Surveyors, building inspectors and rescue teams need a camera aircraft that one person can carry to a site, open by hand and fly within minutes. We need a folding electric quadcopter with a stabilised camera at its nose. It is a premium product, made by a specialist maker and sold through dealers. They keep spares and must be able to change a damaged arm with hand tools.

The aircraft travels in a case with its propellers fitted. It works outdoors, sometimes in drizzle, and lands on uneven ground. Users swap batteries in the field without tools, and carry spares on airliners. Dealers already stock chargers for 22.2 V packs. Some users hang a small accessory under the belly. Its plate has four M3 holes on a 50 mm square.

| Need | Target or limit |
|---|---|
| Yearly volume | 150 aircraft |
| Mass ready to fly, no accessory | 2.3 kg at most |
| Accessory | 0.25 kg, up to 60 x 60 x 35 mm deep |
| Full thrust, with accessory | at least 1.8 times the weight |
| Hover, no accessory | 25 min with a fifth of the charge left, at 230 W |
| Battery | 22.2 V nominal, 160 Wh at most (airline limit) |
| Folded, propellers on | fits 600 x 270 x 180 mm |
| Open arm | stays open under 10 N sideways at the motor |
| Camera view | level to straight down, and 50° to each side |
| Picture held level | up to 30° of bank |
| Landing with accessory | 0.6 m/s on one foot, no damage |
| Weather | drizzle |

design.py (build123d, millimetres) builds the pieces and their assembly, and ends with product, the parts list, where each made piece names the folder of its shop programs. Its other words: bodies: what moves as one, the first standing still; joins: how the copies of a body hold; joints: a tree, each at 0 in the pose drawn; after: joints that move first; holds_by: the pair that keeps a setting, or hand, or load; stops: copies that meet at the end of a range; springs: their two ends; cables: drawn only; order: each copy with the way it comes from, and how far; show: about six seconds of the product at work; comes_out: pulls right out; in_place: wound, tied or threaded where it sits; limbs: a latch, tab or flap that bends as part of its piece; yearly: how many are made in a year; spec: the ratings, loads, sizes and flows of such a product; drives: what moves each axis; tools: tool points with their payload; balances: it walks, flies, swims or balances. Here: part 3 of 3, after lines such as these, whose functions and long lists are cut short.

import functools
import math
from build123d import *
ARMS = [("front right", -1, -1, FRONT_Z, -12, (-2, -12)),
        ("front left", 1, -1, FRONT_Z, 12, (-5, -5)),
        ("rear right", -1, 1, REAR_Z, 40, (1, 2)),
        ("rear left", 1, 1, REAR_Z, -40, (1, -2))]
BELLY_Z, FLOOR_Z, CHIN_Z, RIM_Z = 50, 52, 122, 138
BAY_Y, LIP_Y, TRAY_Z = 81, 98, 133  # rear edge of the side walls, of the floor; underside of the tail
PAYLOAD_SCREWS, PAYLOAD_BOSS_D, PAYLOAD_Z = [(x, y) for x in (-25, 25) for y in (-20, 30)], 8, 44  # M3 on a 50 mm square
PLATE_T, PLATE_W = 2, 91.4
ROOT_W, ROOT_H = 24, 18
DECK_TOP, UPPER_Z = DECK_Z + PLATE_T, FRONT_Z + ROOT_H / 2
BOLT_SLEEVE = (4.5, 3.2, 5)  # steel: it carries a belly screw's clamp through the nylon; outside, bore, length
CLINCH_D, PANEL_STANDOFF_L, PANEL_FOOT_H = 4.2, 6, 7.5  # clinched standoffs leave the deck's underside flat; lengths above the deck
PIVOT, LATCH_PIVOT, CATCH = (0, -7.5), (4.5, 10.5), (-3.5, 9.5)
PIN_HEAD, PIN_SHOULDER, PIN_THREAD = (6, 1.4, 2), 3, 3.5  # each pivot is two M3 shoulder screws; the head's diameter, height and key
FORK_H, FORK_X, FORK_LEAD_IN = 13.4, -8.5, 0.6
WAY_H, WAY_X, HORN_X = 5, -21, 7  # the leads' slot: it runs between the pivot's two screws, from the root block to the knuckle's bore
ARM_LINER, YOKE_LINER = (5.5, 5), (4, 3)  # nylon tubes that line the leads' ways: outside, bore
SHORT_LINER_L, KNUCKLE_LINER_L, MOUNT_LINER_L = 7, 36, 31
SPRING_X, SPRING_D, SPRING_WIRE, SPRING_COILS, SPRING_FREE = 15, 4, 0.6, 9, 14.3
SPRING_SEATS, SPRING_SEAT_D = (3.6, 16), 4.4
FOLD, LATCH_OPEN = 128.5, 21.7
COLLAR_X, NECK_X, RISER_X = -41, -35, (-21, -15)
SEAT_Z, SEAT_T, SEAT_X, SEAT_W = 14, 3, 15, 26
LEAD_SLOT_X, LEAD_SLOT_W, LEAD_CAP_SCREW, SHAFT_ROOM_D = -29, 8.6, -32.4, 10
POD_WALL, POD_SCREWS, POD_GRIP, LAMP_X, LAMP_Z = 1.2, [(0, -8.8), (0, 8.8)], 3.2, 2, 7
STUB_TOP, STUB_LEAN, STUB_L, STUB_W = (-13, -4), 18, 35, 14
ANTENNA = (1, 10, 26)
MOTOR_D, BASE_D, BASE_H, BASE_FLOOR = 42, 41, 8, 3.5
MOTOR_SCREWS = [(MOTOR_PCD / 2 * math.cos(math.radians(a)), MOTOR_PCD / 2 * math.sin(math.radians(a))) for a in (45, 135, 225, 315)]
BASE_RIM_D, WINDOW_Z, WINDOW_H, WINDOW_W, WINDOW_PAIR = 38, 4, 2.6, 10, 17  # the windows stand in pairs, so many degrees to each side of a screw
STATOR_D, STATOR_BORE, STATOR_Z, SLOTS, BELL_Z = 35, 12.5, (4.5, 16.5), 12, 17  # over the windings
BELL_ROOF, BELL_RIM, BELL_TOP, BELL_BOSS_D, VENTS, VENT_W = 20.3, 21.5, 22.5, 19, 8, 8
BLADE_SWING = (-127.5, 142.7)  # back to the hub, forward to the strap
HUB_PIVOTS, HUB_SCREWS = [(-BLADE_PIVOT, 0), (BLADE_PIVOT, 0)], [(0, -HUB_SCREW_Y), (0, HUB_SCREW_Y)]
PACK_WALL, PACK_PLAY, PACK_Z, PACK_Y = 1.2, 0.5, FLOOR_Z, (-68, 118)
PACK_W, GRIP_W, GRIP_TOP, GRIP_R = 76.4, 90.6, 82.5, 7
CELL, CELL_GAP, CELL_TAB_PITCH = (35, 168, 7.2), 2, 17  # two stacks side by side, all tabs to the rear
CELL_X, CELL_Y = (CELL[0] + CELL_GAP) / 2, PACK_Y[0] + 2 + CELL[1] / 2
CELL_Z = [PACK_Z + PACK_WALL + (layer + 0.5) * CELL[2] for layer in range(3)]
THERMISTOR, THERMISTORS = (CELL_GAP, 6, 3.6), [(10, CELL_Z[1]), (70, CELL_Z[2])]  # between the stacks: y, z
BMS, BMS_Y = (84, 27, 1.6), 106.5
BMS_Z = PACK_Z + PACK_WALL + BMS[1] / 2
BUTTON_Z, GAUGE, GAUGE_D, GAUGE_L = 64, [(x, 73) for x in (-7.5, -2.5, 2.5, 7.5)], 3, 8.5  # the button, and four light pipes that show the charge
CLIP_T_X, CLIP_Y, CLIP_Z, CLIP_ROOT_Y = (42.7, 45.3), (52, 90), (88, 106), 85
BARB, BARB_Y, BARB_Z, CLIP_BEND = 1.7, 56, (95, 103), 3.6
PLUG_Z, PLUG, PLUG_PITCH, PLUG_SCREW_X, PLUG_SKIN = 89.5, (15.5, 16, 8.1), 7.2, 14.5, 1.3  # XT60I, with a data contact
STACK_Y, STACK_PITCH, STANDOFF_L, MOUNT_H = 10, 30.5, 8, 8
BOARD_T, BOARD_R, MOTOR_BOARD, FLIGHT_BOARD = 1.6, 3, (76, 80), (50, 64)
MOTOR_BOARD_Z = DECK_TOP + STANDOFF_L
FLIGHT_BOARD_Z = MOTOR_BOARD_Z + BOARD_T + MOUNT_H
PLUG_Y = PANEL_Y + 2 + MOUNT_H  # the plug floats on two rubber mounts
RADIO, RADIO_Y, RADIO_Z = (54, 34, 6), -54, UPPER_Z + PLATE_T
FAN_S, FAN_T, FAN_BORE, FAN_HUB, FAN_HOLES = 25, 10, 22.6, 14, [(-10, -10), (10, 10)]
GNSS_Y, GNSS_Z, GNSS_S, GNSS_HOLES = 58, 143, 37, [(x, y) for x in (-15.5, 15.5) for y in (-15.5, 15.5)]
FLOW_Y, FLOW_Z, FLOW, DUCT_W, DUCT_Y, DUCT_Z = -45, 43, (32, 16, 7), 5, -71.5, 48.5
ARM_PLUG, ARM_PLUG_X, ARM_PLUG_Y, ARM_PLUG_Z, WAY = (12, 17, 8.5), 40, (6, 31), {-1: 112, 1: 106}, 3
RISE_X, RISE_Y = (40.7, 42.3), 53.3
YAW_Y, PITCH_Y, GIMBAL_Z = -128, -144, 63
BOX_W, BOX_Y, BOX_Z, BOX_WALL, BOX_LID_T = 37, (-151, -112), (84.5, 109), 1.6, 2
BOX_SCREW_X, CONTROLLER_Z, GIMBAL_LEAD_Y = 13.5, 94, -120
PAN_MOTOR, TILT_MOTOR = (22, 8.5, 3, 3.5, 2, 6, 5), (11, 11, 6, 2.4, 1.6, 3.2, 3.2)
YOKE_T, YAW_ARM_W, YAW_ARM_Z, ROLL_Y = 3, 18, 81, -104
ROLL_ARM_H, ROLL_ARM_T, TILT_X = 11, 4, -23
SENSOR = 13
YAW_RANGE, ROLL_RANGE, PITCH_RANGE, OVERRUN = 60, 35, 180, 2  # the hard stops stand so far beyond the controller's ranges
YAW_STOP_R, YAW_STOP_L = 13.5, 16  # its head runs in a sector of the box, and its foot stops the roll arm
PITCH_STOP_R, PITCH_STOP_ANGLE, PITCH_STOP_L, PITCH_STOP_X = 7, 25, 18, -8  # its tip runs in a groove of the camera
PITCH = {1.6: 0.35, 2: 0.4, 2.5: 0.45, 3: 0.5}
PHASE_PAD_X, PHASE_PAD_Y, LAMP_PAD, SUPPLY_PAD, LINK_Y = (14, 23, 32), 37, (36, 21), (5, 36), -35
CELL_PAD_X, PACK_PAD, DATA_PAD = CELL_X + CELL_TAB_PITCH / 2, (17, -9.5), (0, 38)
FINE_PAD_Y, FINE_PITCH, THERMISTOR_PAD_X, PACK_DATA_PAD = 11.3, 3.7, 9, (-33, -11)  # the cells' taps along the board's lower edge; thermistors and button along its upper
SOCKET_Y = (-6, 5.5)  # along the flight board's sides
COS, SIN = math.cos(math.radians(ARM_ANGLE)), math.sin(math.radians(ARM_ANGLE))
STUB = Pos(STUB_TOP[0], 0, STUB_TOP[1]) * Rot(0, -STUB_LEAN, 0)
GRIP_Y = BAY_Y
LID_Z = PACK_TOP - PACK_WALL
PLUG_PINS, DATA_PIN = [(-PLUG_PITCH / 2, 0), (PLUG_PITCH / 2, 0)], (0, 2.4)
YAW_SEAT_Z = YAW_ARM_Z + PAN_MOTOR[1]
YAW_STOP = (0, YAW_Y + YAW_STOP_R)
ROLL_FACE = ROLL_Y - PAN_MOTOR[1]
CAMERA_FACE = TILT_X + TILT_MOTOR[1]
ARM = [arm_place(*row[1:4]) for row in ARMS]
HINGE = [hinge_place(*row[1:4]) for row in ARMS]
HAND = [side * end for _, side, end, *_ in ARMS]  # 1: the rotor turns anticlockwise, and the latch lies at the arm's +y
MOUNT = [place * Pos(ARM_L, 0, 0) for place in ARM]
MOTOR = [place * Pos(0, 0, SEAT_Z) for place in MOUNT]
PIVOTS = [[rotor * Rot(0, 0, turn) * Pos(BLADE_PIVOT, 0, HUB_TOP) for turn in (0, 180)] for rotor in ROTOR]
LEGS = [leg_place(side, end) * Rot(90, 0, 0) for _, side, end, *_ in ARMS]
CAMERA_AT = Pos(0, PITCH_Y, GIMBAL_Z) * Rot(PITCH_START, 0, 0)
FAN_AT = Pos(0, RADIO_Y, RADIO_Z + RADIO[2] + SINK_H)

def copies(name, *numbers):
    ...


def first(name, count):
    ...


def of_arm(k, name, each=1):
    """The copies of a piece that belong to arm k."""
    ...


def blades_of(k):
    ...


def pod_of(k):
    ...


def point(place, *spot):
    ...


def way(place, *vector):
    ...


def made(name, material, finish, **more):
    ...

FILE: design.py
def bought(names, unit, finish=None, **more):
    return {name: {"bought": unit, **({"finish": finish} if finish else {}), **more} for name in names.split(", ")}


def tapped(d, spots, span, male=False):
    return [{"male": male, "d": d, "pitch": PITCH[d], "from": [x, y, span[0]], "to": [x, y, span[1]]} for x, y in spots]


def gimbal_motor(stator, rotor, unit, sizes, grams):
    _, length, _, _, thread, fixed, turning = sizes
    return {**bought(stator, unit, METAL, material="aluminium", grams=grams[0], threads=tapped(thread, [(-fixed, 0), (fixed, 0)], (0, 3))),
            **bought(rotor, unit, METAL, material="aluminium", grams=grams[1], threads=tapped(thread, [(-turning, 0), (turning, 0)], (length, length - 2.9)))}


def put(names, start=None, travel=30):
    names = [names] if isinstance(names, str) else names
    return {"put": names, "from": list(start), "travel": travel} if start else {"put": names}


def group(name, steps, start, travel):
    return [{"group": name, "steps": steps}, put("@" + name, start, travel)]


def hinge(name, on, moves, at, axis, **more):
    return {"name": name, "type": "hinge", "on": on, "moves": moves, "at": list(at), "axis": list(axis), **more}


def lead(d, colour, *stops):
    """A cable through (body, place, point, direction)."""
    return {"d": d, "finish": f"{colour} rubber", "through": [[body, point(place, *spot), way(place, *heading)] for body, place, spot, heading in stops]}


def run(d, colour, *stops, body="frame"):
    """A cable that stays on one body, through (point, direction)."""
    return lead(d, colour, *[(body, Pos(), *stop) for stop in stops])


def pair(d, *stops):
    return [run(d, colour, *[((x + step, y, z + step), heading) for (x, y, z), heading in stops]) for colour, step in (("red", 0.4 * d), ("black", -0.4 * d))]


UP, DOWN, FORE, AFT, LEFT, RIGHT = (0, 0, 1), (0, 0, -1), (0, -1, 0), (0, 1, 0), (1, 0, 0), (-1, 0, 0)
INWARD = (-1, 0, 0)  # along an arm
SHELL, METAL, CARBON, BRIGHT, BLACK_STEEL = "#2b2c30 plastic", "#1e1f22 anodised aluminium", "#232427 plastic", "stainless steel", "blackened steel"
ALLOY, HARD_ALLOY, STAINLESS, LAMINATE, NYLON = "aluminium 6061-T6", "aluminium 7075-T6", "stainless steel 303", "phenolic laminate", "PA6-GF30"
OUTRUNNER, STOP_DOWEL = "brushless outrunner motor 3508, 380 KV, shaft 4, 24 V 150 W rated, balanced", "ISO2338 2x{}"
NAMES = [row[0] for row in ARMS]
MOTOR_BOARD_TOP, FLIGHT_BOARD_TOP = MOTOR_BOARD_Z + BOARD_T, FLIGHT_BOARD_Z + BOARD_T


def arm_body(k):
    return [*(f"{name}-{k + 1}" for name in ("Knuckle", "Lead horn", "Arm tube", "Motor mount", "Lamp", "Lead cap", "Lead cap screw", "Motor base", "Windings", "Latch spring")),
            *(f"{name} bush-{k + 1}" for name in ("Knuckle", "Mount", "Pod")), pod_of(k), f"Hinge washer-{k + 1}", f"Wave washer-{k + 1}", *of_arm(k, "Hinge pin", 4)[:2],
            *of_arm(k, "Tube screw", 8), *of_arm(k, "Pod screw", 2), *of_arm(k, "Motor screw", 4), *([f"Antenna-{k - 1}"] if k > 1 else [])]


def rotor_body(k):
    return [*(f"{name}-{k + 1}" for name in ("Motor bell", "Hub", "Strap")),
            *(copy for name in ("Hub screw", "Blade sleeve", "Blade washer", "Blade shim", "Blade wave washer", "Blade screw") for copy in of_arm(k, name, 2))]


def stowed(k):
    """Before an arm folds its latch is pressed; a front rotor is turned in line with the arm, and a rear one across it with both blades swung outward."""
    name, side, end, _, angle, swings = ARMS[k]
    turn = (math.degrees(math.atan2(end * SIN, side * COS)) - angle - (90 if end > 0 else 0) + 180) % 360 - 180
    blades = (90 - swings[0], -90 - swings[1]) if end > 0 else (-swings[0], -swings[1])
    return {f"{name} latch": LATCH_OPEN, f"{name} rotor": round(HAND[k] * turn, 1), f"{name} blade 1": HAND[k] * blades[0], f"{name} blade 2": HAND[k] * blades[1]}


def blade_range(k, b):
    return [end - HAND[k] * ARMS[k][5][b] for end in BLADE_SWING]


def arm_joints(k):
    name, n = NAMES[k], k + 1
    before = {**stowed(k - 2), f"{NAMES[k - 2]} fold": FOLD} if k > 1 else {}
    return [hinge(f"{name} fold", "frame", f"{name} arm", point(HINGE[k], *PIVOT), way(HINGE[k], *DOWN), range=[0, FOLD], after={**before, **stowed(k)},
                  holds_by=[f"Latch-{n}", f"Catch pin-{n}"]),  # open; folded, the wave washer presses the tongue on a fibre washer, which holds 0.6 N m
            hinge(f"{name} latch", f"{name} arm", f"{name} lever", point(HINGE[k], *LATCH_PIVOT), way(HINGE[k], *DOWN), range=[0, LATCH_OPEN]),
            hinge(f"{name} rotor", f"{name} arm", f"{name} bell", point(MOTOR[k], 0, 0), (0, 0, HAND[k])),
            *[hinge(f"{name} blade {b + 1}", f"{name} bell", f"{name} wing {b + 1}", point(PIVOTS[k][b], 0, 0), (0, 0, HAND[k]), range=blade_range(k, b)) for b in range(2)]]


def arm_joins(k):
    n = k + 1  # the tube is bonded on a jig that holds the motor's seat square to the pivot within 0.2 degrees
    glued = [("Arm tube", "Knuckle"), ("Arm tube", "Motor mount"), ("Catch pin", "Root block"), ("Root bush", "Root block"), ("Lead horn", "Knuckle"), ("Knuckle bush", "Knuckle"),
             ("Mount bush", "Motor mount"), ("Pod bush", "Motor mount")]
    return [*[[f"{a}-{n}", f"{b}-{n}", "glue"] for a, b in glued], [f"Lamp-{n}", pod_of(k), "glue"], *([[f"Antenna-{k - 1}", pod_of(k), "glue"]] if k > 1 else []),
            [f"Lead bush-{n}", "Upper plate-1" if k < 2 else "Deck plate-1", "glue"], *[[f"Cable tie-{n}", held, "tie"] for held in (f"Arm socket-{n}", "Hull-1")]]


def root_steps(k):
    n, out = k + 1, way(ARM[k], 1, 0, 0)
    screws = of_arm(k, "Root screw", 4)
    return group(f"{NAMES[k]} root", [put(f"Root block-{n}"), put(f"Root bush-{n}", out), put(f"Catch pin-{n}", (0, 0, HAND[k])), put(f"Root cover-{2 * k + 1}", UP), put(screws[:2], UP),
                                     put(f"Root cover-{2 * k + 2}", DOWN), put(screws[2:], DOWN)], out, 50)


def arm_steps(k):
    name, n, out, side = NAMES[k], k + 1, way(ARM[k], 1, 0, 0), way(HINGE[k], 0, 1, 0)
    pins, screws = of_arm(k, "Hinge pin", 4), of_arm(k, "Tube screw", 8)
    pod = group(f"{name} pod", [put(pod_of(k)), put(f"Lamp-{n}", UP), *([put(f"Antenna-{k - 1}", way(MOUNT[k] * STUB, *UP), 50)] if k > 1 else [])], DOWN, 30)
    mount = group(f"{name} mount", [put(f"Motor mount-{n}"), put(f"Mount bush-{n}", way(ARM[k], *INWARD), 35), put(f"Pod bush-{n}", out, 35)], out, 30)
    arm = [put(f"Knuckle-{n}"), put(f"Knuckle bush-{n}", out, 40), put(f"Lead horn-{n}", way(HINGE[k], 0, -1, 0), 15), put(f"Arm tube-{n}", out), *mount,
           put(screws[:4], way(ARM[k], 0, 1, 0)), put(screws[4:], way(ARM[k], 0, -1, 0)), put([f"Motor base-{n}", f"Windings-{n}", f"Motor bell-{n}"], UP),
           put(of_arm(k, "Motor screw", 4), DOWN), put(f"Lead cap-{n}", UP), put(f"Lead cap screw-{n}", UP), *pod, put(of_arm(k, "Pod screw", 2), DOWN),
           put(f"Hinge washer-{n}", DOWN, 10), put(f"Wave washer-{n}", UP, 10)]
    return [*group(f"{name} arm", arm, out, 30), put(pins[0], UP, 10), put(pins[1], DOWN, 10),
            put(f"Latch spring-{n}", side, 10), {"put": [f"Latch-{n}"], "path": [way(HINGE[k], -0.28, 1.2, 0), way(HINGE[k], 0, 12, 0)]}, put(pins[2], UP, 10), put(pins[3], DOWN, 10)]


def arm_leads(k):
    """Three phases, the lamp's pair and, at the rear, the antenna's coaxial lead: through tube and hinge, and up to the arm's plug; from its socket, tails to the motor board."""
    name, side, end, tube_z, *_ = ARMS[k]
    arm, leads, plug_z, inboard, outboard = f"{name} arm", [], ARM_PLUG_Z[end], (0, -end, 0), (0, end, 0)

    def fixed(x, y, z, heading):
        return "frame", Pos(), (side * x, end * y, z), heading

    def to_hull(y, z, dx, dz):
        """At y, z in the bundle; dx, dz is its way in the plug. The bundle bows across the pivot's axis, so that folding draws no length through the root block."""
        x, rise = RISE_X[z < -1], RISE_Y + HAND[k] * y * (2 if z > -1 else 1)
        bend = fixed((x + ARM_PLUG_X + dx) / 2, rise - 9, tube_z + 25, (0, -end, 1)) if end > 0 else fixed(ARM_PLUG_X + dx, rise - 11, plug_z + dz, inboard)
        return [(arm, MOUNT[k], (LEAD_SLOT_X, y, z), INWARD), (arm, ARM[k], (HORN_X, y, z), INWARD), ("frame", ARM[k], (FORK_X + 0.5, y + HAND[k] * (PIVOT[1] + 0.2), z), INWARD),
                ("frame", ARM[k], (WAY_X - 2, y, z), INWARD), fixed(x, rise, tube_z + ROOT_H / 2, UP), fixed(x, rise, tube_z + ROOT_H / 2 + PLATE_T + 1, UP), bend]

    def in_plug(y, dx, dz):
        return fixed(ARM_PLUG_X + dx, y, plug_z + dz, inboard)

    window, (tail, mouth) = SEAT_Z + WINDOW_Z + WINDOW_H / 2, ARM_PLUG_Y
    for (y, z), dx, x in zip(((1, -0.1), (0, 1.5), (-1, -0.1)), (WAY, 0, -WAY), PHASE_PAD_X):
        y, dz, pad_y, r = -HAND[k] * y, WAY / 2, end * STACK_Y + PHASE_PAD_Y, 9 + dx
        leads.append(lead(1.9, "black", (arm, MOUNT[k], (-STATOR_D / 2 + 1, 2 * y, window), INWARD), (arm, MOUNT[k], (-20.5, 2 * y, window), INWARD),
                          (arm, MOUNT[k], (-26.2, 2 * y, window - 5.7), DOWN), (arm, MOUNT[k], (-23.3, y, z + 5.7), DOWN), *to_hull(y, z, dx, dz), in_plug(mouth, dx, dz)))
        leads.append(lead(1.9, "black", in_plug(tail, dx, dz), fixed(ARM_PLUG_X + dx - r, tail - r, plug_z + dz, (-side, 0, 0)), fixed(ARM_PLUG_X + dx - 2 * r, tail, plug_z + dz, outboard),
                          fixed(x, pad_y - 7, plug_z + dz, outboard), fixed(x, pad_y, plug_z + dz - 7, DOWN), fixed(x, pad_y, MOTOR_BOARD_TOP, DOWN)))
    for pole, colour in ((1, "red"), (-1, "black")):
        y, dx, dz, pad_y = -HAND[k] * pole * 1.2, pole * WAY, -WAY / 2, end * STACK_Y + LAMP_PAD[1] + pole * 1.27
        leads.append(lead(0.8, colour, (arm, MOUNT[k], (LAMP_X - 0.25, y, LAMP_Z + 3), INWARD), (arm, MOUNT[k], (RISER_X[1] + 2, y, -1), INWARD), *to_hull(y, -1.55, dx, dz), in_plug(mouth, dx, dz)))
        leads.append(lead(0.8, colour, in_plug(tail, dx, dz), fixed(ARM_PLUG_X + dx, tail - 3, plug_z + dz - 3, DOWN), fixed(ARM_PLUG_X + dx, tail, plug_z + dz - 6, outboard),
                          fixed(LAMP_PAD[0], pad_y, MOTOR_BOARD_TOP, DOWN)))
    if end > 0:
        leads.append(lead(1.1, "grey", (arm, MOUNT[k] * STUB, (0, 0, 2 - STUB_L + ANTENNA[2]), UP), (arm, MOUNT[k] * STUB, (0, 0, 1), UP), (arm, MOUNT[k], (-18, 0, 1), INWARD),
                          *to_hull(0, -1.85, -WAY, 0), fixed(36, 37, 110, (-0.3 * side, -0.5, 1)), fixed(32, 24, 119, FORE), fixed(31, -32, 119, FORE), fixed(33, -40, RADIO_Z + 8, (0, -0.5, -1)),
                          fixed(RADIO[0] / 2, -44, RADIO_Z + 4, (-side, 0, 0))))
    return leads

def body_leads():
    front, rear, top = STACK_Y - FLIGHT_BOARD[1] / 2, STACK_Y + FLIGHT_BOARD[1] / 2, FLIGHT_BOARD_TOP + 1.5
    supply = [run(3.5, colour, ((side * PLUG_PITCH / 2, PLUG_Y - 7, PLUG_Z), FORE), ((side * SUPPLY_PAD[0], STACK_Y + SUPPLY_PAD[1], MOTOR_BOARD_Z - 1.75), FORE))
              for side, colour in ((1, "red"), (-1, "black"))]
    return [*supply, run(0.8, "white", ((0, PLUG_Y - 7, PLUG_Z + DATA_PIN[1]), FORE), ((0, STACK_Y + DATA_PAD[1] + 4, MOTOR_BOARD_TOP + 4), FORE), ((0, STACK_Y + DATA_PAD[1], MOTOR_BOARD_TOP), DOWN)),
            *pair(0.8, ((0, STACK_Y + LINK_Y, MOTOR_BOARD_TOP + 3), UP), ((0, STACK_Y + LINK_Y - 0.5, top - 3), UP), ((0, front, top), AFT)),
            *pair(0.8, ((-FLIGHT_BOARD[0] / 2, STACK_Y + SOCKET_Y[0], top), RIGHT), ((-31, -6, top + 2), FORE), ((-10, -20, top + 6), (0.6, -1, 0)), ((-4, RADIO_Y + RADIO[1] / 2 + 3, RADIO_Z + 3), FORE)),
            *pair(0.8, ((FLIGHT_BOARD[0] / 2, STACK_Y + SOCKET_Y[0], top), LEFT), ((31, -8, top + 4), FORE), ((22, -38, 120), (-0.3, -1, 0.1)), ((FAN_S / 2, RADIO_Y + 6, 120), RIGHT)),
            *pair(0.8, ((0, rear, top), AFT), ((0, rear + 8, top + 8), UP), ((0, GNSS_Y - 10, GNSS_Z - BOARD_T), UP)),
            *pair(0.8, ((FLIGHT_BOARD[0] / 2, STACK_Y + SOCKET_Y[1], top), LEFT), ((30, 9, top - 2), FORE), ((27.5, -27, top - 6), (-0.1, -1, -0.4)), ((18, -40, 87), (-1, -1, -0.3)),
                ((0, -60, DECK_TOP + 2), FORE), ((0, -68, DECK_TOP + 2), FORE), ((0, -72, DECK_TOP - 2), DOWN), ((0, DUCT_Y + 1, FLOOR_Z + 1), DOWN), ((0, DUCT_Y + 4.5, DUCT_Z + 1), AFT),
                ((0, FLOW_Y - 5, DUCT_Z + 1), AFT), ((0, FLOW_Y - 1, DUCT_Z - 3), DOWN), ((0, FLOW_Y - 1, FLOW_Z), DOWN)),
            *pair(1, ((-FLIGHT_BOARD[0] / 2, STACK_Y + SOCKET_Y[1], top), RIGHT), ((-35, 2, top + 4), FORE), ((-32, -60, 126), (0, -1, 0.2)), ((0, GIMBAL_LEAD_Y + 7, 130), FORE),
                ((0, GIMBAL_LEAD_Y, CHIN_Z + 1), DOWN), ((0, GIMBAL_LEAD_Y, BOX_Z[1]), DOWN), ((0, GIMBAL_LEAD_Y, CONTROLLER_Z + 1), DOWN)),
            run(1.2, "grey", ((-8, RADIO_Y - RADIO[1] / 2, RADIO_Z + 4), FORE), ((-6, -80, 118), (0, -0.5, 1)), ((2.2, -100, 130), FORE), ((2.2, GIMBAL_LEAD_Y + 7, 130), FORE),
                ((2.2, GIMBAL_LEAD_Y, CHIN_Z + 1), DOWN), ((2.2, GIMBAL_LEAD_Y, CONTROLLER_Z + 1), DOWN))]


def gimbal_leads():
    here, low, back, face = Pos(), YAW_ARM_Z - YOKE_T, ROLL_Y + YOKE_T, ROLL_FACE - YOKE_T
    to_yoke = [("frame", here, (0, YAW_Y, CONTROLLER_Z), DOWN), ("frame", here, (0, YAW_Y, YAW_SEAT_Z - 2), DOWN), ("yaw yoke", here, (0, YAW_Y, low + 1), DOWN),
               ("yaw yoke", here, (0, YAW_Y + 2.2, low - 1), AFT), ("yaw yoke", here, (3, YAW_STOP[1], low - 1.2), AFT)]
    to_arm = [("yaw yoke", here, (YAW_ARM_W / 2 + 1, ROLL_Y - 3, low - 2), AFT), ("yaw yoke", here, (YAW_ARM_W / 2 + 1, back - 1, low - 3), AFT),
              ("yaw yoke", here, (0, back + 2, GIMBAL_Z + 5), DOWN), ("yaw yoke", here, (0, back + 2, GIMBAL_Z + 2), DOWN), ("yaw yoke", here, (0, back, GIMBAL_Z), FORE),
              ("roll yoke", here, (0, face + 1, GIMBAL_Z), FORE), ("roll yoke", here, (-3, face - 3, GIMBAL_Z), RIGHT), ("roll yoke", here, (-9.5, face - 3, GIMBAL_Z), (-1, -0.6, 0)),
              ("roll yoke", here, (TILT_X + 1.2, PITCH_Y + 10.5, GIMBAL_Z), (-0.5, -1, 0)), ("roll yoke", here, (TILT_X - 1, PITCH_Y + 4.5, GIMBAL_Z), FORE)]
    to_camera = [("roll yoke", here, (TILT_X - 1, PITCH_Y + 1.5, GIMBAL_Z), FORE), ("roll yoke", here, (TILT_X + 0.5, PITCH_Y, GIMBAL_Z), LEFT),
                 ("camera", here, (-SENSOR / 2, PITCH_Y, GIMBAL_Z), LEFT)]
    ways = [[("frame", here, (0, YAW_Y - 5, CONTROLLER_Z), DOWN), ("frame", here, (0, YAW_Y - 2.1, YAW_SEAT_Z + 1), DOWN), ("frame", here, (0, YAW_Y - 2.1, YAW_SEAT_Z), DOWN)],
            [*to_yoke, ("yaw yoke", here, (2, ROLL_Y - 2, GIMBAL_Z + PAN_MOTOR[0] / 2), (0, 1, -0.5))],
            [*to_yoke, *to_arm, ("roll yoke", here, (TILT_X, PITCH_Y + 2, GIMBAL_Z), (1, -1, 0))],
            [*to_yoke, *to_arm, *to_camera]]
    return [lead(0.3, "black", *[(body, Pos(step, 0, step), *rest) for body, _, *rest in stops]) for stops in ways for step in (-0.15, 0.15)]


def battery_leads():
    """The cells' tabs are welded in series behind the stacks, up one and down the other, and taped; so the flight current's field at the compass is 0.3 to 0.6 uT an ampere."""
    back, face, (low, middle, high) = CELL_Y + CELL[1] / 2, BMS_Y, CELL_Z
    outer, inner, fold, cups = CELL_PAD_X, CELL_X - CELL_TAB_PITCH / 2, 1.5, PLUG_Y + PLUG[1]
    top, bottom, room = BMS_Z + FINE_PAD_Y, BMS_Z - FINE_PAD_Y, LID_Z + 1.6
    ways = [(0.4, "grey", ((-inner, back, high), AFT), ((fold - inner, back + fold, high), LEFT), ((inner - fold, back + fold, high), LEFT), ((inner, back, high), FORE)),
            (0.6, "white", ((PACK_DATA_PAD[0], face, BMS_Z - PACK_DATA_PAD[1]), FORE), ((-26, face - 2.5, top + 1.8), LEFT), ((-4, face - 4, top + 2), LEFT),
             ((0, face - 5, PLUG_Z - 2), UP), ((0, cups, PLUG_Z + DATA_PIN[1]), FORE))]
    for side, colour in ((1, "red"), (-1, "black")):
        ways += [(0.4, "grey", ((side * outer, back, low), AFT), ((side * outer, face, low), AFT)),
                 *((0.4, "grey", ((side * x, back, z), AFT), ((side * x, back + fold, z + fold), UP), ((side * x, back + fold, z + CELL[2] - fold), UP), ((side * x, back, z + CELL[2]), FORE))
                   for x, z in ((inner, low), (outer, middle))),
                 (1.2, colour, ((side * PACK_PAD[0], face, BMS_Z - PACK_PAD[1]), FORE), ((side * PACK_PAD[0], GRIP_Y + 12, room), FORE), ((side * 10.3, GRIP_Y + 5.3, room), (-side, 0, 0)),
                  ((side * PLUG_PITCH / 2, GRIP_Y + 12, room), AFT), ((side * PLUG_PITCH / 2, cups + 5.5, GRIP_TOP + 1.5), UP), ((side * PLUG_PITCH / 2, cups, PLUG_Z), FORE)),
                 (0.6, colour, ((side * FINE_PITCH / 2, PACK_Y[1] - 5, BUTTON_Z), FORE), ((side * FINE_PITCH / 2, face + 4, BMS_Z + 4), UP), ((side * FINE_PITCH / 2, face + BMS[2], top), FORE))]
        for (y, z), x in zip(THERMISTORS, (-THERMISTOR_PAD_X, THERMISTOR_PAD_X)):
            ways.append((0.5, colour, ((side * 0.4, y + THERMISTOR[1] / 2, z), AFT), ((side * 0.4, back - 1, z), AFT), ((x / 2 + side, back + 2, top - 3), UP), ((x + side * FINE_PITCH / 2, face, top), AFT)))
    taps = [(-inner, low + fold), (-outer, middle + fold), (0, high), (outer, middle + fold), (inner, low + fold)]
    for n, (x, z) in enumerate(taps, -2):
        ways.append((0.5, "white", ((x, back + fold, z), DOWN), (((x + n * FINE_PITCH) / 2, back + 2.4, (z + bottom) / 2), (-x / 10, 0, -1)), ((n * FINE_PITCH, face, bottom), AFT)))
    return [run(d, colour, *stops, body="battery") for d, colour, *stops in ways]


def clip_limb(name, side):
    inner, outer = CLIP_T_X
    xs = sorted((side * (inner - 0.5), side * (outer + BARB + 0.5)))
    return {"name": name, "of": "Battery lid-1", "box": [[xs[0], CLIP_Y[0] - 1, CLIP_Z[0] + 1], [xs[1], CLIP_ROOT_Y - 4, CLIP_Z[1] + 1]],
            "at": [side * (inner + outer) / 2, CLIP_ROOT_Y - 4, CLIP_Z[1]], "axis": [0, 0, -side], "range": [0, CLIP_BEND]}


FOUR = range(4)
product = {
    "name": "Folding camera quadcopter",
    "yearly": 150,
    "pieces": {
        **{name: piece for shell in ("Hull", "Nose cap", "Cover", "Tail cap", "Rear panel", "Front pod", "Rear pod", "Lead cap", "Lead bush", "Root bush", "Lead horn",
                                     "Battery case", "Battery lid", "Gimbal box", "Gimbal lid", "Camera shell", "Camera lid") for name, piece in made(shell, "PA12", SHELL).items()},
        **made("Cover gasket", "foam", "black foam"),
        **made("Deck plate", ALLOY, METAL), **made("Upper plate", ALLOY, METAL), **made("Root cover", LAMINATE, CARBON), **made("Arm tube", ALLOY, METAL),
        **made("Leg", NYLON, SHELL), **made("Anticlockwise blade", NYLON, SHELL), **made("Clockwise blade", NYLON, SHELL),
        **made("Root block", ALLOY, METAL), **made("Knuckle", HARD_ALLOY, METAL), **made("Latch", ALLOY, METAL), **made("Motor mount", ALLOY, METAL),
        **made("Hub", ALLOY, METAL), **made("Strap", ALLOY, METAL),
        **made("Heat sink", ALLOY, METAL), **made("Yaw arm", ALLOY, METAL), **made("Roll arm", ALLOY, METAL),
        **made("Blade sleeve", STAINLESS, BRIGHT), **made("Latch spring", "stainless steel 304", BRIGHT),
        **made("Motor board", "FR4", "green"), **made("Flight board", "FR4", "green"), **made("Battery board", "FR4", "green"),
        **bought("Cover insert, Cap insert", "INSERT M2.5x4"), **bought("Leg insert, Plug insert, Payload insert", "INSERT M3x5"),
        **bought("Standoff", f"STANDOFF M3x{PLATE_T + STANDOFF_L}"), **bought("Panel standoff", f"STANDOFF M3x{PLATE_T + PANEL_STANDOFF_L}"),
        **bought("Cover screw, Cap screw, Root screw", "ISO7380 M2.5x6", BLACK_STEEL),
        **bought("Tube screw", "ISO7380 M2.5x4", BLACK_STEEL), **bought("Board screw, Plug screw", "ISO7380 M3x5", BLACK_STEEL),
        **bought("Panel screw, Motor screw, Hub screw", "ISO7380 M3x6", BLACK_STEEL), **bought("Frame screw", "ISO7380 M3x8", BLACK_STEEL),
        **bought("Leg screw", "ISO7380 M3x10", BLACK_STEEL), **bought("Blade screw", "ISO7380 M3x12", BRIGHT), **bought("Belly screw", "ISO4762 M3x12", BLACK_STEEL),
        **bought("Pod screw", "ISO4762 M2.5x6", BLACK_STEEL), **bought("Radio screw, Fan screw", "ISO4762 M2.5x16", BLACK_STEEL),
        **bought("Lead cap screw, Yoke screw", "ISO4762 M2x5", BLACK_STEEL), **bought("Yaw motor screw", "ISO4762 M2x4", BLACK_STEEL), **bought("Pitch screw", "ISO4762 M1.6x4", BLACK_STEEL),
        **bought("Receiver screw, Sensor screw", "TAPPING 2.2x6.5", BLACK_STEEL), **bought("Box screw", "TAPPING 2.2x9.5", BLACK_STEEL),
        **bought("Keeper screw", "TAPPING 2.9x9.5", BLACK_STEEL), **bought("Keeper washer", "mudguard washer M3, 3.2 x 12 x 1", BRIGHT, material="stainless steel"),
        **bought("Hinge pin", "low-head socket shoulder screw 4 x 3, M3, 12.9", BLACK_STEEL, material="steel",
                 threads=tapped(3, [(0, 0)], (-PIN_SHOULDER, -PIN_SHOULDER - PIN_THREAD), male=True)),
        **bought("Yaw stop", STOP_DOWEL.format(YAW_STOP_L), BLACK_STEEL), **bought("Pitch stop", STOP_DOWEL.format(PITCH_STOP_L), BLACK_STEEL),
        **bought("Belly sleeve", "stainless spacer sleeve {1} x {0} x {2}, as a compression limiter".format(*BOLT_SLEEVE), BRIGHT, material="stainless steel"),
        **bought("Catch pin", "hardened dowel pin 3 m6 x 18, steel, ISO 8734", BLACK_STEEL, material="steel"),
        **bought("Hinge washer", "vulcanised fibre friction washer M4, 4.3 x 9 x 0.6", "black plastic", material="phenolic laminate"), **bought("Wave washer", "DIN137 M4"),
        **{name: piece for bush, (outside, bore), length in (("Knuckle bush", ARM_LINER, KNUCKLE_LINER_L), ("Mount bush", ARM_LINER, MOUNT_LINER_L),
                                                            ("Pod bush", ARM_LINER, SHORT_LINER_L), ("Yoke bush", YOKE_LINER, YOKE_T))
           for name, piece in bought(bush, f"nylon tube {outside} x {bore}, cut to {length}, as a cable bush", "black plastic", material="PA6").items()},
        **bought("Arm socket, Arm plug", "keyed wire-to-wire connector with latch, 6 ways at 3 mm, 12.5 A", "black plastic", grams=1.2),
        **bought("Cable tie", "nylon tie strap 2.5 x 100, 80 N, drawn round a flat plug", "black plastic", material="PA6"),
        **bought("Damper", "hollow damping ball 11 x 11 for 5 mm holes, 30 Shore A, 0.3 N/mm", "dark grey rubber", material="silicone"),
        **bought("Blade washer", "ptfe washer M5, 5.3 x 10 x 1", "black plastic", material="PTFE"),
        **bought("Blade shim", "ptfe washer M5, 5.3 x 10 x 0.5", "black plastic", material="PTFE"),
        **bought("Blade wave washer", "light wave spring washer 5.3 x 10 x 0.15, 1 high when free, 10 N at 0.5", BLACK_STEEL, material="spring steel", grams=0.1),
        **bought("Soft mount, Plug mount", "rubber buffer mount 6.4 x 8 M3, stud and tapped hole", "black rubber", grams=0.8,
                 threads=tapped(3, [(0, 0)], (0, -4.8), male=True) + tapped(3, [(0, 0)], (MOUNT_H, 3.5))),
        **bought("Motor base", OUTRUNNER, METAL, material="aluminium", grams=14, threads=tapped(3, MOTOR_SCREWS, (0, BASE_FLOOR))),
        **bought("Windings", OUTRUNNER, "copper", material="copper", grams=40),
        **bought("Motor bell", OUTRUNNER, METAL, material="aluminium", grams=31, threads=tapped(3, HUB_SCREWS, (BELL_TOP, BELL_Z))),
        **bought("Lamp", "LED 5", "clear"),
        **bought("Antenna", "strip antenna 2.4 and 5.8 GHz", "black plastic", grams=2),
        **bought("Cell", "lithium polymer pouch cell 7235168, 3.7 V 5.5 Ah 10 C, with tabs", "aluminium", grams=98),
        **bought("Thermistor", "NTC thermistor 10 k, epoxy bead on leads", "black plastic", grams=0.2), **bought("Light pipe", f"light pipe {GAUGE_D} x {GAUGE_L}", "clear", material="PC"),
        **bought("Power button", "sealed push button 8 mm, 24 V 0.1 A", "black plastic", grams=2),
        **bought("Battery socket", "XT60I socket with a data contact, keyed, 30 A, 60 A peak", "yellow plastic", grams=4),
        **bought("Battery plug", "XT60I panel plug with a data contact, keyed, 30 A, 60 A peak", "yellow plastic", grams=6),
        **bought("Radio", "video and control radio module 2.4 and 5.8 GHz, 12 V 5 W", "aluminium", grams=24),
        **bought("Fan frame", "axial fan with brushless motor, 25 x 25 x 10, 5 V 0.5 W, 4 m3/h", "black plastic", grams=5),
        **bought("Fan rotor", "axial fan with brushless motor, 25 x 25 x 10, 5 V 0.5 W, 4 m3/h", "black plastic", grams=2),
        **bought("Satellite receiver", "satellite receiver module with compass and 25 mm patch, 5 V 0.3 W", "#c9b48a plastic", grams=16),
        **bought("Flow sensor", "optical flow and range sensor module, 5 V 0.5 W", "black plastic", grams=5),
        **bought("Gimbal controller", "three-axis gimbal controller and recorder module, 12 V 2 W", "black plastic", grams=7),
        **gimbal_motor("Gimbal stator", "Gimbal rotor", "hollow-shaft gimbal motor 1804 with encoder, 12 V 3 W", PAN_MOTOR, (8, 6)),
        **gimbal_motor("Pitch stator", "Pitch rotor", "hollow-shaft gimbal motor 0806 with encoder, 12 V 1 W", TILT_MOTOR, (4, 2)),
        **bought("Camera module", "camera module with M12 lens and inertial sensor, 3.3 V 0.6 W", "black plastic", grams=7),
        **bought("Camera window", "coated window glass 17 x 15 x 1", "#0b0c10 plastic", material="glass"),
    },
    "bodies": {
        "frame": ["Hull-1"],
        **{f"{NAMES[k]} arm": arm_body(k) for k in FOUR},
        **{f"{NAMES[k]} lever": [f"Latch-{k + 1}", *of_arm(k, "Hinge pin", 4)[2:]] for k in FOUR},
        **{f"{NAMES[k]} bell": rotor_body(k) for k in FOUR},
        **{f"{NAMES[k]} wing {b + 1}": [copy] for k in FOUR for b, copy in enumerate(blades_of(k))},
        "yaw yoke": ["Yaw arm-1", "Yaw stop-1", *first("Yoke bush", 2), "Gimbal rotor-1", "Gimbal stator-2", *first("Yoke screw", 4)],
        "roll yoke": ["Roll arm-1", "Pitch stop-1", "Yoke bush-3", "Gimbal rotor-2", "Pitch stator-1", *copies("Yoke screw", 5, 6), *first("Pitch screw", 2)],
        "camera": ["Camera shell-1", "Camera lid-1", "Camera module-1", "Camera window-1", "Pitch rotor-1", *copies("Pitch screw", 3, 4)],
        "battery": ["Battery case-1", "Battery lid-1", "Battery board-1", "Battery socket-1", "Power button-1", *first("Cell", 6), *first("Thermistor", 2), *first("Light pipe", 4)],
        "impeller": ["Fan rotor-1"],
    },
    # Every screw in metal or in an insert goes in with medium threadlocker.
    "joins": [
        *[join for k in FOUR for join in arm_joins(k)],
        # The knurled inserts are melted in
        *[[insert, "Hull-1", "press"] for insert in first("Cover insert", 4) + first("Cap insert", 3) + first("Leg insert", 8) + first("Payload insert", 4)], ["Cover insert-5", "Nose cap-1", "press"],
        *[[insert, "Rear panel-1", "press"] for insert in first("Plug insert", 2)],
        *[[standoff, "Deck plate-1", "press"] for standoff in first("Standoff", 4) + first("Panel standoff", 2)], *[[sleeve, "Hull-1", "glue"] for sleeve in first("Belly sleeve", 8)],
        *[[damper, plate, "snap"] for damper in first("Damper", 4) for plate in ("Hull-1", "Gimbal lid-1")],  # their heads are pulled through the holes
        *[[f"Cell-{n}", f"Cell-{n - 2}" if n > 2 else "Battery case-1", "glue"] for n in range(1, 7)],
        ["Thermistor-1", "Cell-3", "glue"], ["Thermistor-2", "Cell-6", "glue"], *[[pipe, "Battery case-1", "glue"] for pipe in first("Light pipe", 4)],
        ["Yaw stop-1", "Yaw arm-1", "glue"], ["Pitch stop-1", "Roll arm-1", "glue"],
        *[[bush, arm, "glue"] for bush, arm in zip(first("Yoke bush", 3), ("Yaw arm-1", "Yaw arm-1", "Roll arm-1"))],
        ["Battery lid-1", "Battery case-1", "glue"], ["Battery socket-1", "Battery lid-1", "glue"], ["Power button-1", "Battery case-1", "glue"],
        *[[copy, "Camera shell-1", "glue"] for copy in ("Camera module-1", "Camera lid-1", "Camera window-1")],
    ],
    "joints": [
        *[joint for k in FOUR for joint in arm_joints(k)],
        hinge("camera yaw", "frame", "yaw yoke", (0, YAW_Y, YAW_ARM_Z), UP, range=[-YAW_RANGE, YAW_RANGE]),
        hinge("camera roll", "yaw yoke", "roll yoke", (0, ROLL_FACE, GIMBAL_Z), AFT, range=[-ROLL_RANGE, ROLL_RANGE]),
        hinge("camera pitch", "roll yoke", "camera", (CAMERA_FACE, PITCH_Y, GIMBAL_Z), LEFT, range=[0, PITCH_RANGE]),
        hinge("fan", "frame", "impeller", point(FAN_AT, 0, 0), UP),
        {"name": "battery slide", "type": "slide", "on": "frame", "moves": "battery", "at": [0, 0, PACK_Z], "axis": list(AFT), "range": [0, LIP_Y - PACK_Y[0]], "comes_out": True,
         "after": {"left clip": CLIP_BEND, "right clip": CLIP_BEND}, "holds_by": ["Battery lid-1", "Hull-1"]},
    ],
    "limbs": [clip_limb("left clip", 1), clip_limb("right clip", -1)],
    "stops": [
        *[{"joint": f"{NAMES[k]} fold", "at": at, "between": [f"Knuckle-{k + 1}", f"Root block-{k + 1}"]} for k in FOUR for at in (0, FOLD)],
        *[{"joint": f"{NAMES[k]} latch", "at": at, "between": [f"Latch-{k + 1}", f"Knuckle-{k + 1}"]} for k in FOUR for at in (0, LATCH_OPEN)],
        *[{"joint": f"{NAMES[k]} blade {b + 1}", "at": at, "between": [blades_of(k)[b], f"{stop}-{k + 1}"]} for k in FOUR for b in range(2)
          for at, stop in zip(blade_range(k, b), ("Hub", "Strap"))],
        {"joint": "battery slide", "at": 0, "between": ["Battery case-1", "Hull-1"]},
    ],
    "springs": [{"copy": f"Latch spring-{k + 1}", "from": [f"{NAMES[k]} arm", point(HINGE[k], SPRING_X, SPRING_SEATS[0])],
                 "to": [f"{NAMES[k]} lever", point(HINGE[k], SPRING_X, SPRING_SEATS[1])]} for k in FOUR],
    "drives": [
        # 380 rpm/V gives 0.025 N m an ampere: 6 A rated, 12 A peak. Hover takes 4,600 rpm and 0.09 N m; full thrust, 11 N, takes 6,800 rpm, 0.19 N m and 20 V
        *[{"joint": f"{NAMES[k]} rotor", "by": [f"Motor base-{k + 1}", f"Motor bell-{k + 1}"], "rated": 0.15, "peak": 0.3, "speed": 40800} for k in FOUR],
        {"joint": "camera yaw", "by": ["Gimbal stator-1", "Gimbal rotor-1"], "rated": 0.02, "peak": 0.03, "speed": 100},
        {"joint": "camera roll", "by": ["Gimbal stator-2", "Gimbal rotor-2"], "rated": 0.02, "peak": 0.03, "speed": 100},
        {"joint": "camera pitch", "by": ["Pitch stator-1", "Pitch rotor-1"], "rated": 0.004, "peak": 0.01, "speed": 100},
        {"joint": "fan", "by": ["Fan frame-1", "Fan rotor-1"], "rated": 0.0002, "peak": 0.0004, "speed": 60000},
    ],
    "tools": [{"on": "Hull-1", "at": [0, (PAYLOAD_SCREWS[0][1] + PAYLOAD_SCREWS[1][1]) / 2, PAYLOAD_Z], "payload_kg": 0.25}],  # on the four inserts under the belly
    "balances": True,  # it flies
    # Rails:
    #   22.2 V, 10 A in hover, 30 A at full thrust, 48 A peak: six cells > battery board (50 A of fuses, monitor, switch) > XT60I > 14 AWG pair > motor board, with a surge diode.
    #   12 V, 1 A: a converter of its own on the flight board > radio, 0.4 A.
    #   12 V, 3 A: a second converter, with its own current limit > gimbal controller, motors and camera, 0.8 A rated and 1.9 A peak.
    #   5 V, 1 A: a third converter > fan, satellite receiver, flow sensor; 3.3 V, 0.2 A from it > processor, inertial sensor, barometer.
    # Battery: its monitor reads each cell's tap and two thermistors between the stacks; its controller lights the gauge, and reports cells and temperatures through the plug's data contact.
    # Rotor motors: one bridge each on the motor board, which its shunt cuts off at 12.5 A; three 18 AWG leads through the arm's plug; no encoder or brake, the bridge reads the windings' voltage.
    # Lamps: a resistor each on the motor board, a pair through the arm. Antennas: the radio, a coaxial lead through each rear arm.
    # Motor board to flight board: a ten-way flat cable with the supply, fused at 2 A, four throttle signals, the current reading and the battery's data.
    # Radio, fan, satellite receiver, flow sensor, gimbal controller: a socket each on the flight board, no two with the same number of ways, and a flat cable; video runs from the gimbal to the radio.
    # Gimbal motors with their encoders, and the camera: the gimbal controller, fine cables through the hollow shafts.
    # Stop: a radio command disarms the bridges, and the battery's button opens the pack's switch.
    "cables": [*[cable for k in FOUR for cable in arm_leads(k)], *body_leads(), *gimbal_leads(), *battery_leads()],
    "order": [
        put("Hull-1"), put(first("Cover insert", 4) + first("Cap insert", 3), UP), put(first("Payload insert", 4), DOWN, 10), put(first("Belly sleeve", 8), DOWN, 30),
        *[put(of_arm(k, "Leg insert", 2), way(LEGS[k], 0, 0, -HAND[k]), 8) for k in FOUR],
        *root_steps(2), *root_steps(3),
        # The plug's leads and the arm sockets' tails are soldered to the motor board on the bench
        {"group": "deck", "steps": [
            put("Deck plate-1"), put(first("Standoff", 4) + first("Panel standoff", 2), DOWN, 15), put(copies("Lead bush", 3, 4), UP, 8),
            *group("panel", [put("Rear panel-1"), put(first("Plug insert", 2), AFT), put(first("Plug mount", 2), AFT), put("Battery plug-1", AFT), put(first("Plug screw", 2), AFT)], UP, 20),
            put(first("Panel screw", 2), UP, 45), put("Motor board-1", UP, 40), put(first("Soft mount", 4), UP)]},
        {"put": ["@deck"], "path": [[0, 0, 29], [0, -8.5, 0], [0, 0, 45]]},
        put(copies("Frame screw", 5, 6, 7, 8), UP, 70),
        *root_steps(0), *root_steps(1), put(first("Belly screw", 8), DOWN, 40),
        *[step for k in FOUR for step in arm_steps(k)],
        put("Flight board-1", UP, 50), put(first("Board screw", 4), UP, 50),
        *group("radio", [put("Heat sink-1"), put("Radio-1", DOWN), put("Upper plate-1", DOWN), put(first("Radio screw", 4), DOWN), put(["Fan frame-1", "Fan rotor-1"], UP),
                         put(first("Fan screw", 2), UP), put(first("Lead bush", 2), UP, 8)], UP, 50),
        put(first("Frame screw", 4), UP, 50),
        # The arms' leads are threaded through tube, hinge and plate before their contacts go into the plugs; a pin unlatches them to change an arm
        *[{"put": [f"Arm socket-{k + 1}", f"Arm plug-{k + 1}"], "path": [[-7 * ARMS[k][1], 0, 0], [0, 0, 45]]} for k in FOUR], {"put": first("Cable tie", 4), "in_place": "tied"},
        put("Flow sensor-1", DOWN, 15), put(first("Sensor screw", 2), DOWN, 15),
        *[step for k in FOUR for step in ({"put": [f"Leg-{k + 1}"], "path": [[2 * v for v in way(LEGS[k], 0, 0, -HAND[k])], [0, 0, -15]]}, put(of_arm(k, "Leg screw", 2), way(LEGS[k], 0, 0, -HAND[k]), 12))],
        *group("gimbal", [
            put("Gimbal box-1"), put(["Gimbal stator-1", "Gimbal rotor-1"], DOWN), put(first("Yaw motor screw", 2), UP), {"put": ["Gimbal controller-1"], "path": [[0, BOX_WALL + 0.3, 0], [0, 0, 30]]},
            *group("gimbal lid", [put("Gimbal lid-1"), put(first("Damper", 4), UP)], UP, 30), put(first("Box screw", 2), UP),
            *group("yokes", [put("Roll arm-1"), put("Yoke bush-3", AFT), put(["Gimbal stator-2", "Gimbal rotor-2"], AFT), put(copies("Yoke screw", 5, 6), FORE), put("Yaw arm-1", AFT),
                             put("Yoke bush-1", UP), put("Yoke bush-2", AFT), put(copies("Yoke screw", 3, 4), AFT), put("Yaw stop-1", UP, 15)], DOWN, 20),
            put(first("Yoke screw", 2), DOWN),
            *group("camera", [put("Camera shell-1"), put(["Pitch stator-1", "Pitch rotor-1"], RIGHT), put(copies("Pitch screw", 3, 4), LEFT), put("Camera module-1", LEFT),
                              put("Camera lid-1", LEFT), put("Camera window-1", way(CAMERA_AT, *UP))], FORE, 30),
            put(first("Pitch screw", 2), RIGHT), put("Pitch stop-1", RIGHT, 20)], DOWN, 20),
        put("Keeper washer-1", UP), put("Keeper screw-1", UP),
        *group("nose", [put("Nose cap-1"), put("Cover insert-5", UP)], FORE, 30), put(first("Cap screw", 2), UP),
        put("Cover gasket-1", UP),
        *group("cover", [put("Cover-1"), put("Satellite receiver-1", DOWN), put(first("Receiver screw", 4), DOWN)], UP, 30), put(first("Cover screw", 5), UP),
        put("Tail cap-1", UP), put("Cap screw-3", UP),
        # The socket comes with its straps, which are fed through the hood and soldered to the board before the lid is glued
        *group("battery", [put("Battery case-1"), put(first("Light pipe", 4), AFT, 10), put("Power button-1", AFT), *[put(copies("Cell", n, n + 1), UP) for n in (1, 3, 5)],
                           put(first("Thermistor", 2), UP), put("Battery board-1", UP), *group("battery lid", [put("Battery lid-1"), put("Battery socket-1", FORE)], UP, 30)], AFT, 200),
        put(first("Hub", 4), UP), put(first("Hub screw", 8), UP), put(first("Blade sleeve", 8), UP), put(first("Blade washer", 8), UP),
        put(first("Anticlockwise blade", 4) + first("Clockwise blade", 4), UP), put(first("Blade shim", 8), UP), put(first("Blade wave washer", 8), UP),
        put(first("Strap", 4), UP), put(first("Blade screw", 8), UP),
    ],
    "show": [
        {"move": {"camera pitch": 60, **{f"{name} rotor": 180 for name in NAMES}}, "seconds": 1.2},
        {"move": {"camera yaw": 45, "camera pitch": 90, "fan": 720, **{f"{name} rotor": 900 for name in NAMES}}, "seconds": 1.4, "steady": True},
        {"move": {"camera yaw": -45, "camera roll": 20, "fan": 1800, **{f"{name} rotor": 1980 for name in NAMES}}, "seconds": 1.6, "steady": True},
        {"move": {"camera yaw": 0, "camera roll": -20, "camera pitch": 150, "fan": 2880, **{f"{name} rotor": 3060 for name in NAMES}}, "seconds": 1.4, "steady": True},
        {"move": {"camera roll": 0, "camera pitch": 60, **{f"{name} rotor": 3600 for name in NAMES}}, "seconds": 1},
    ],
    "spec": {
        "grams": 2000,
        "volts": 22.2, "watts": 230, "run_hours": 0.42,  # hovering, with a fifth of the charge in reserve
        "loads": [{"on": f"Motor mount-{k + 1}", "newtons": 11, "way": list(UP), "at": point(MOTOR[k], 0, 0)} for k in FOUR],  # full thrust
    },
}
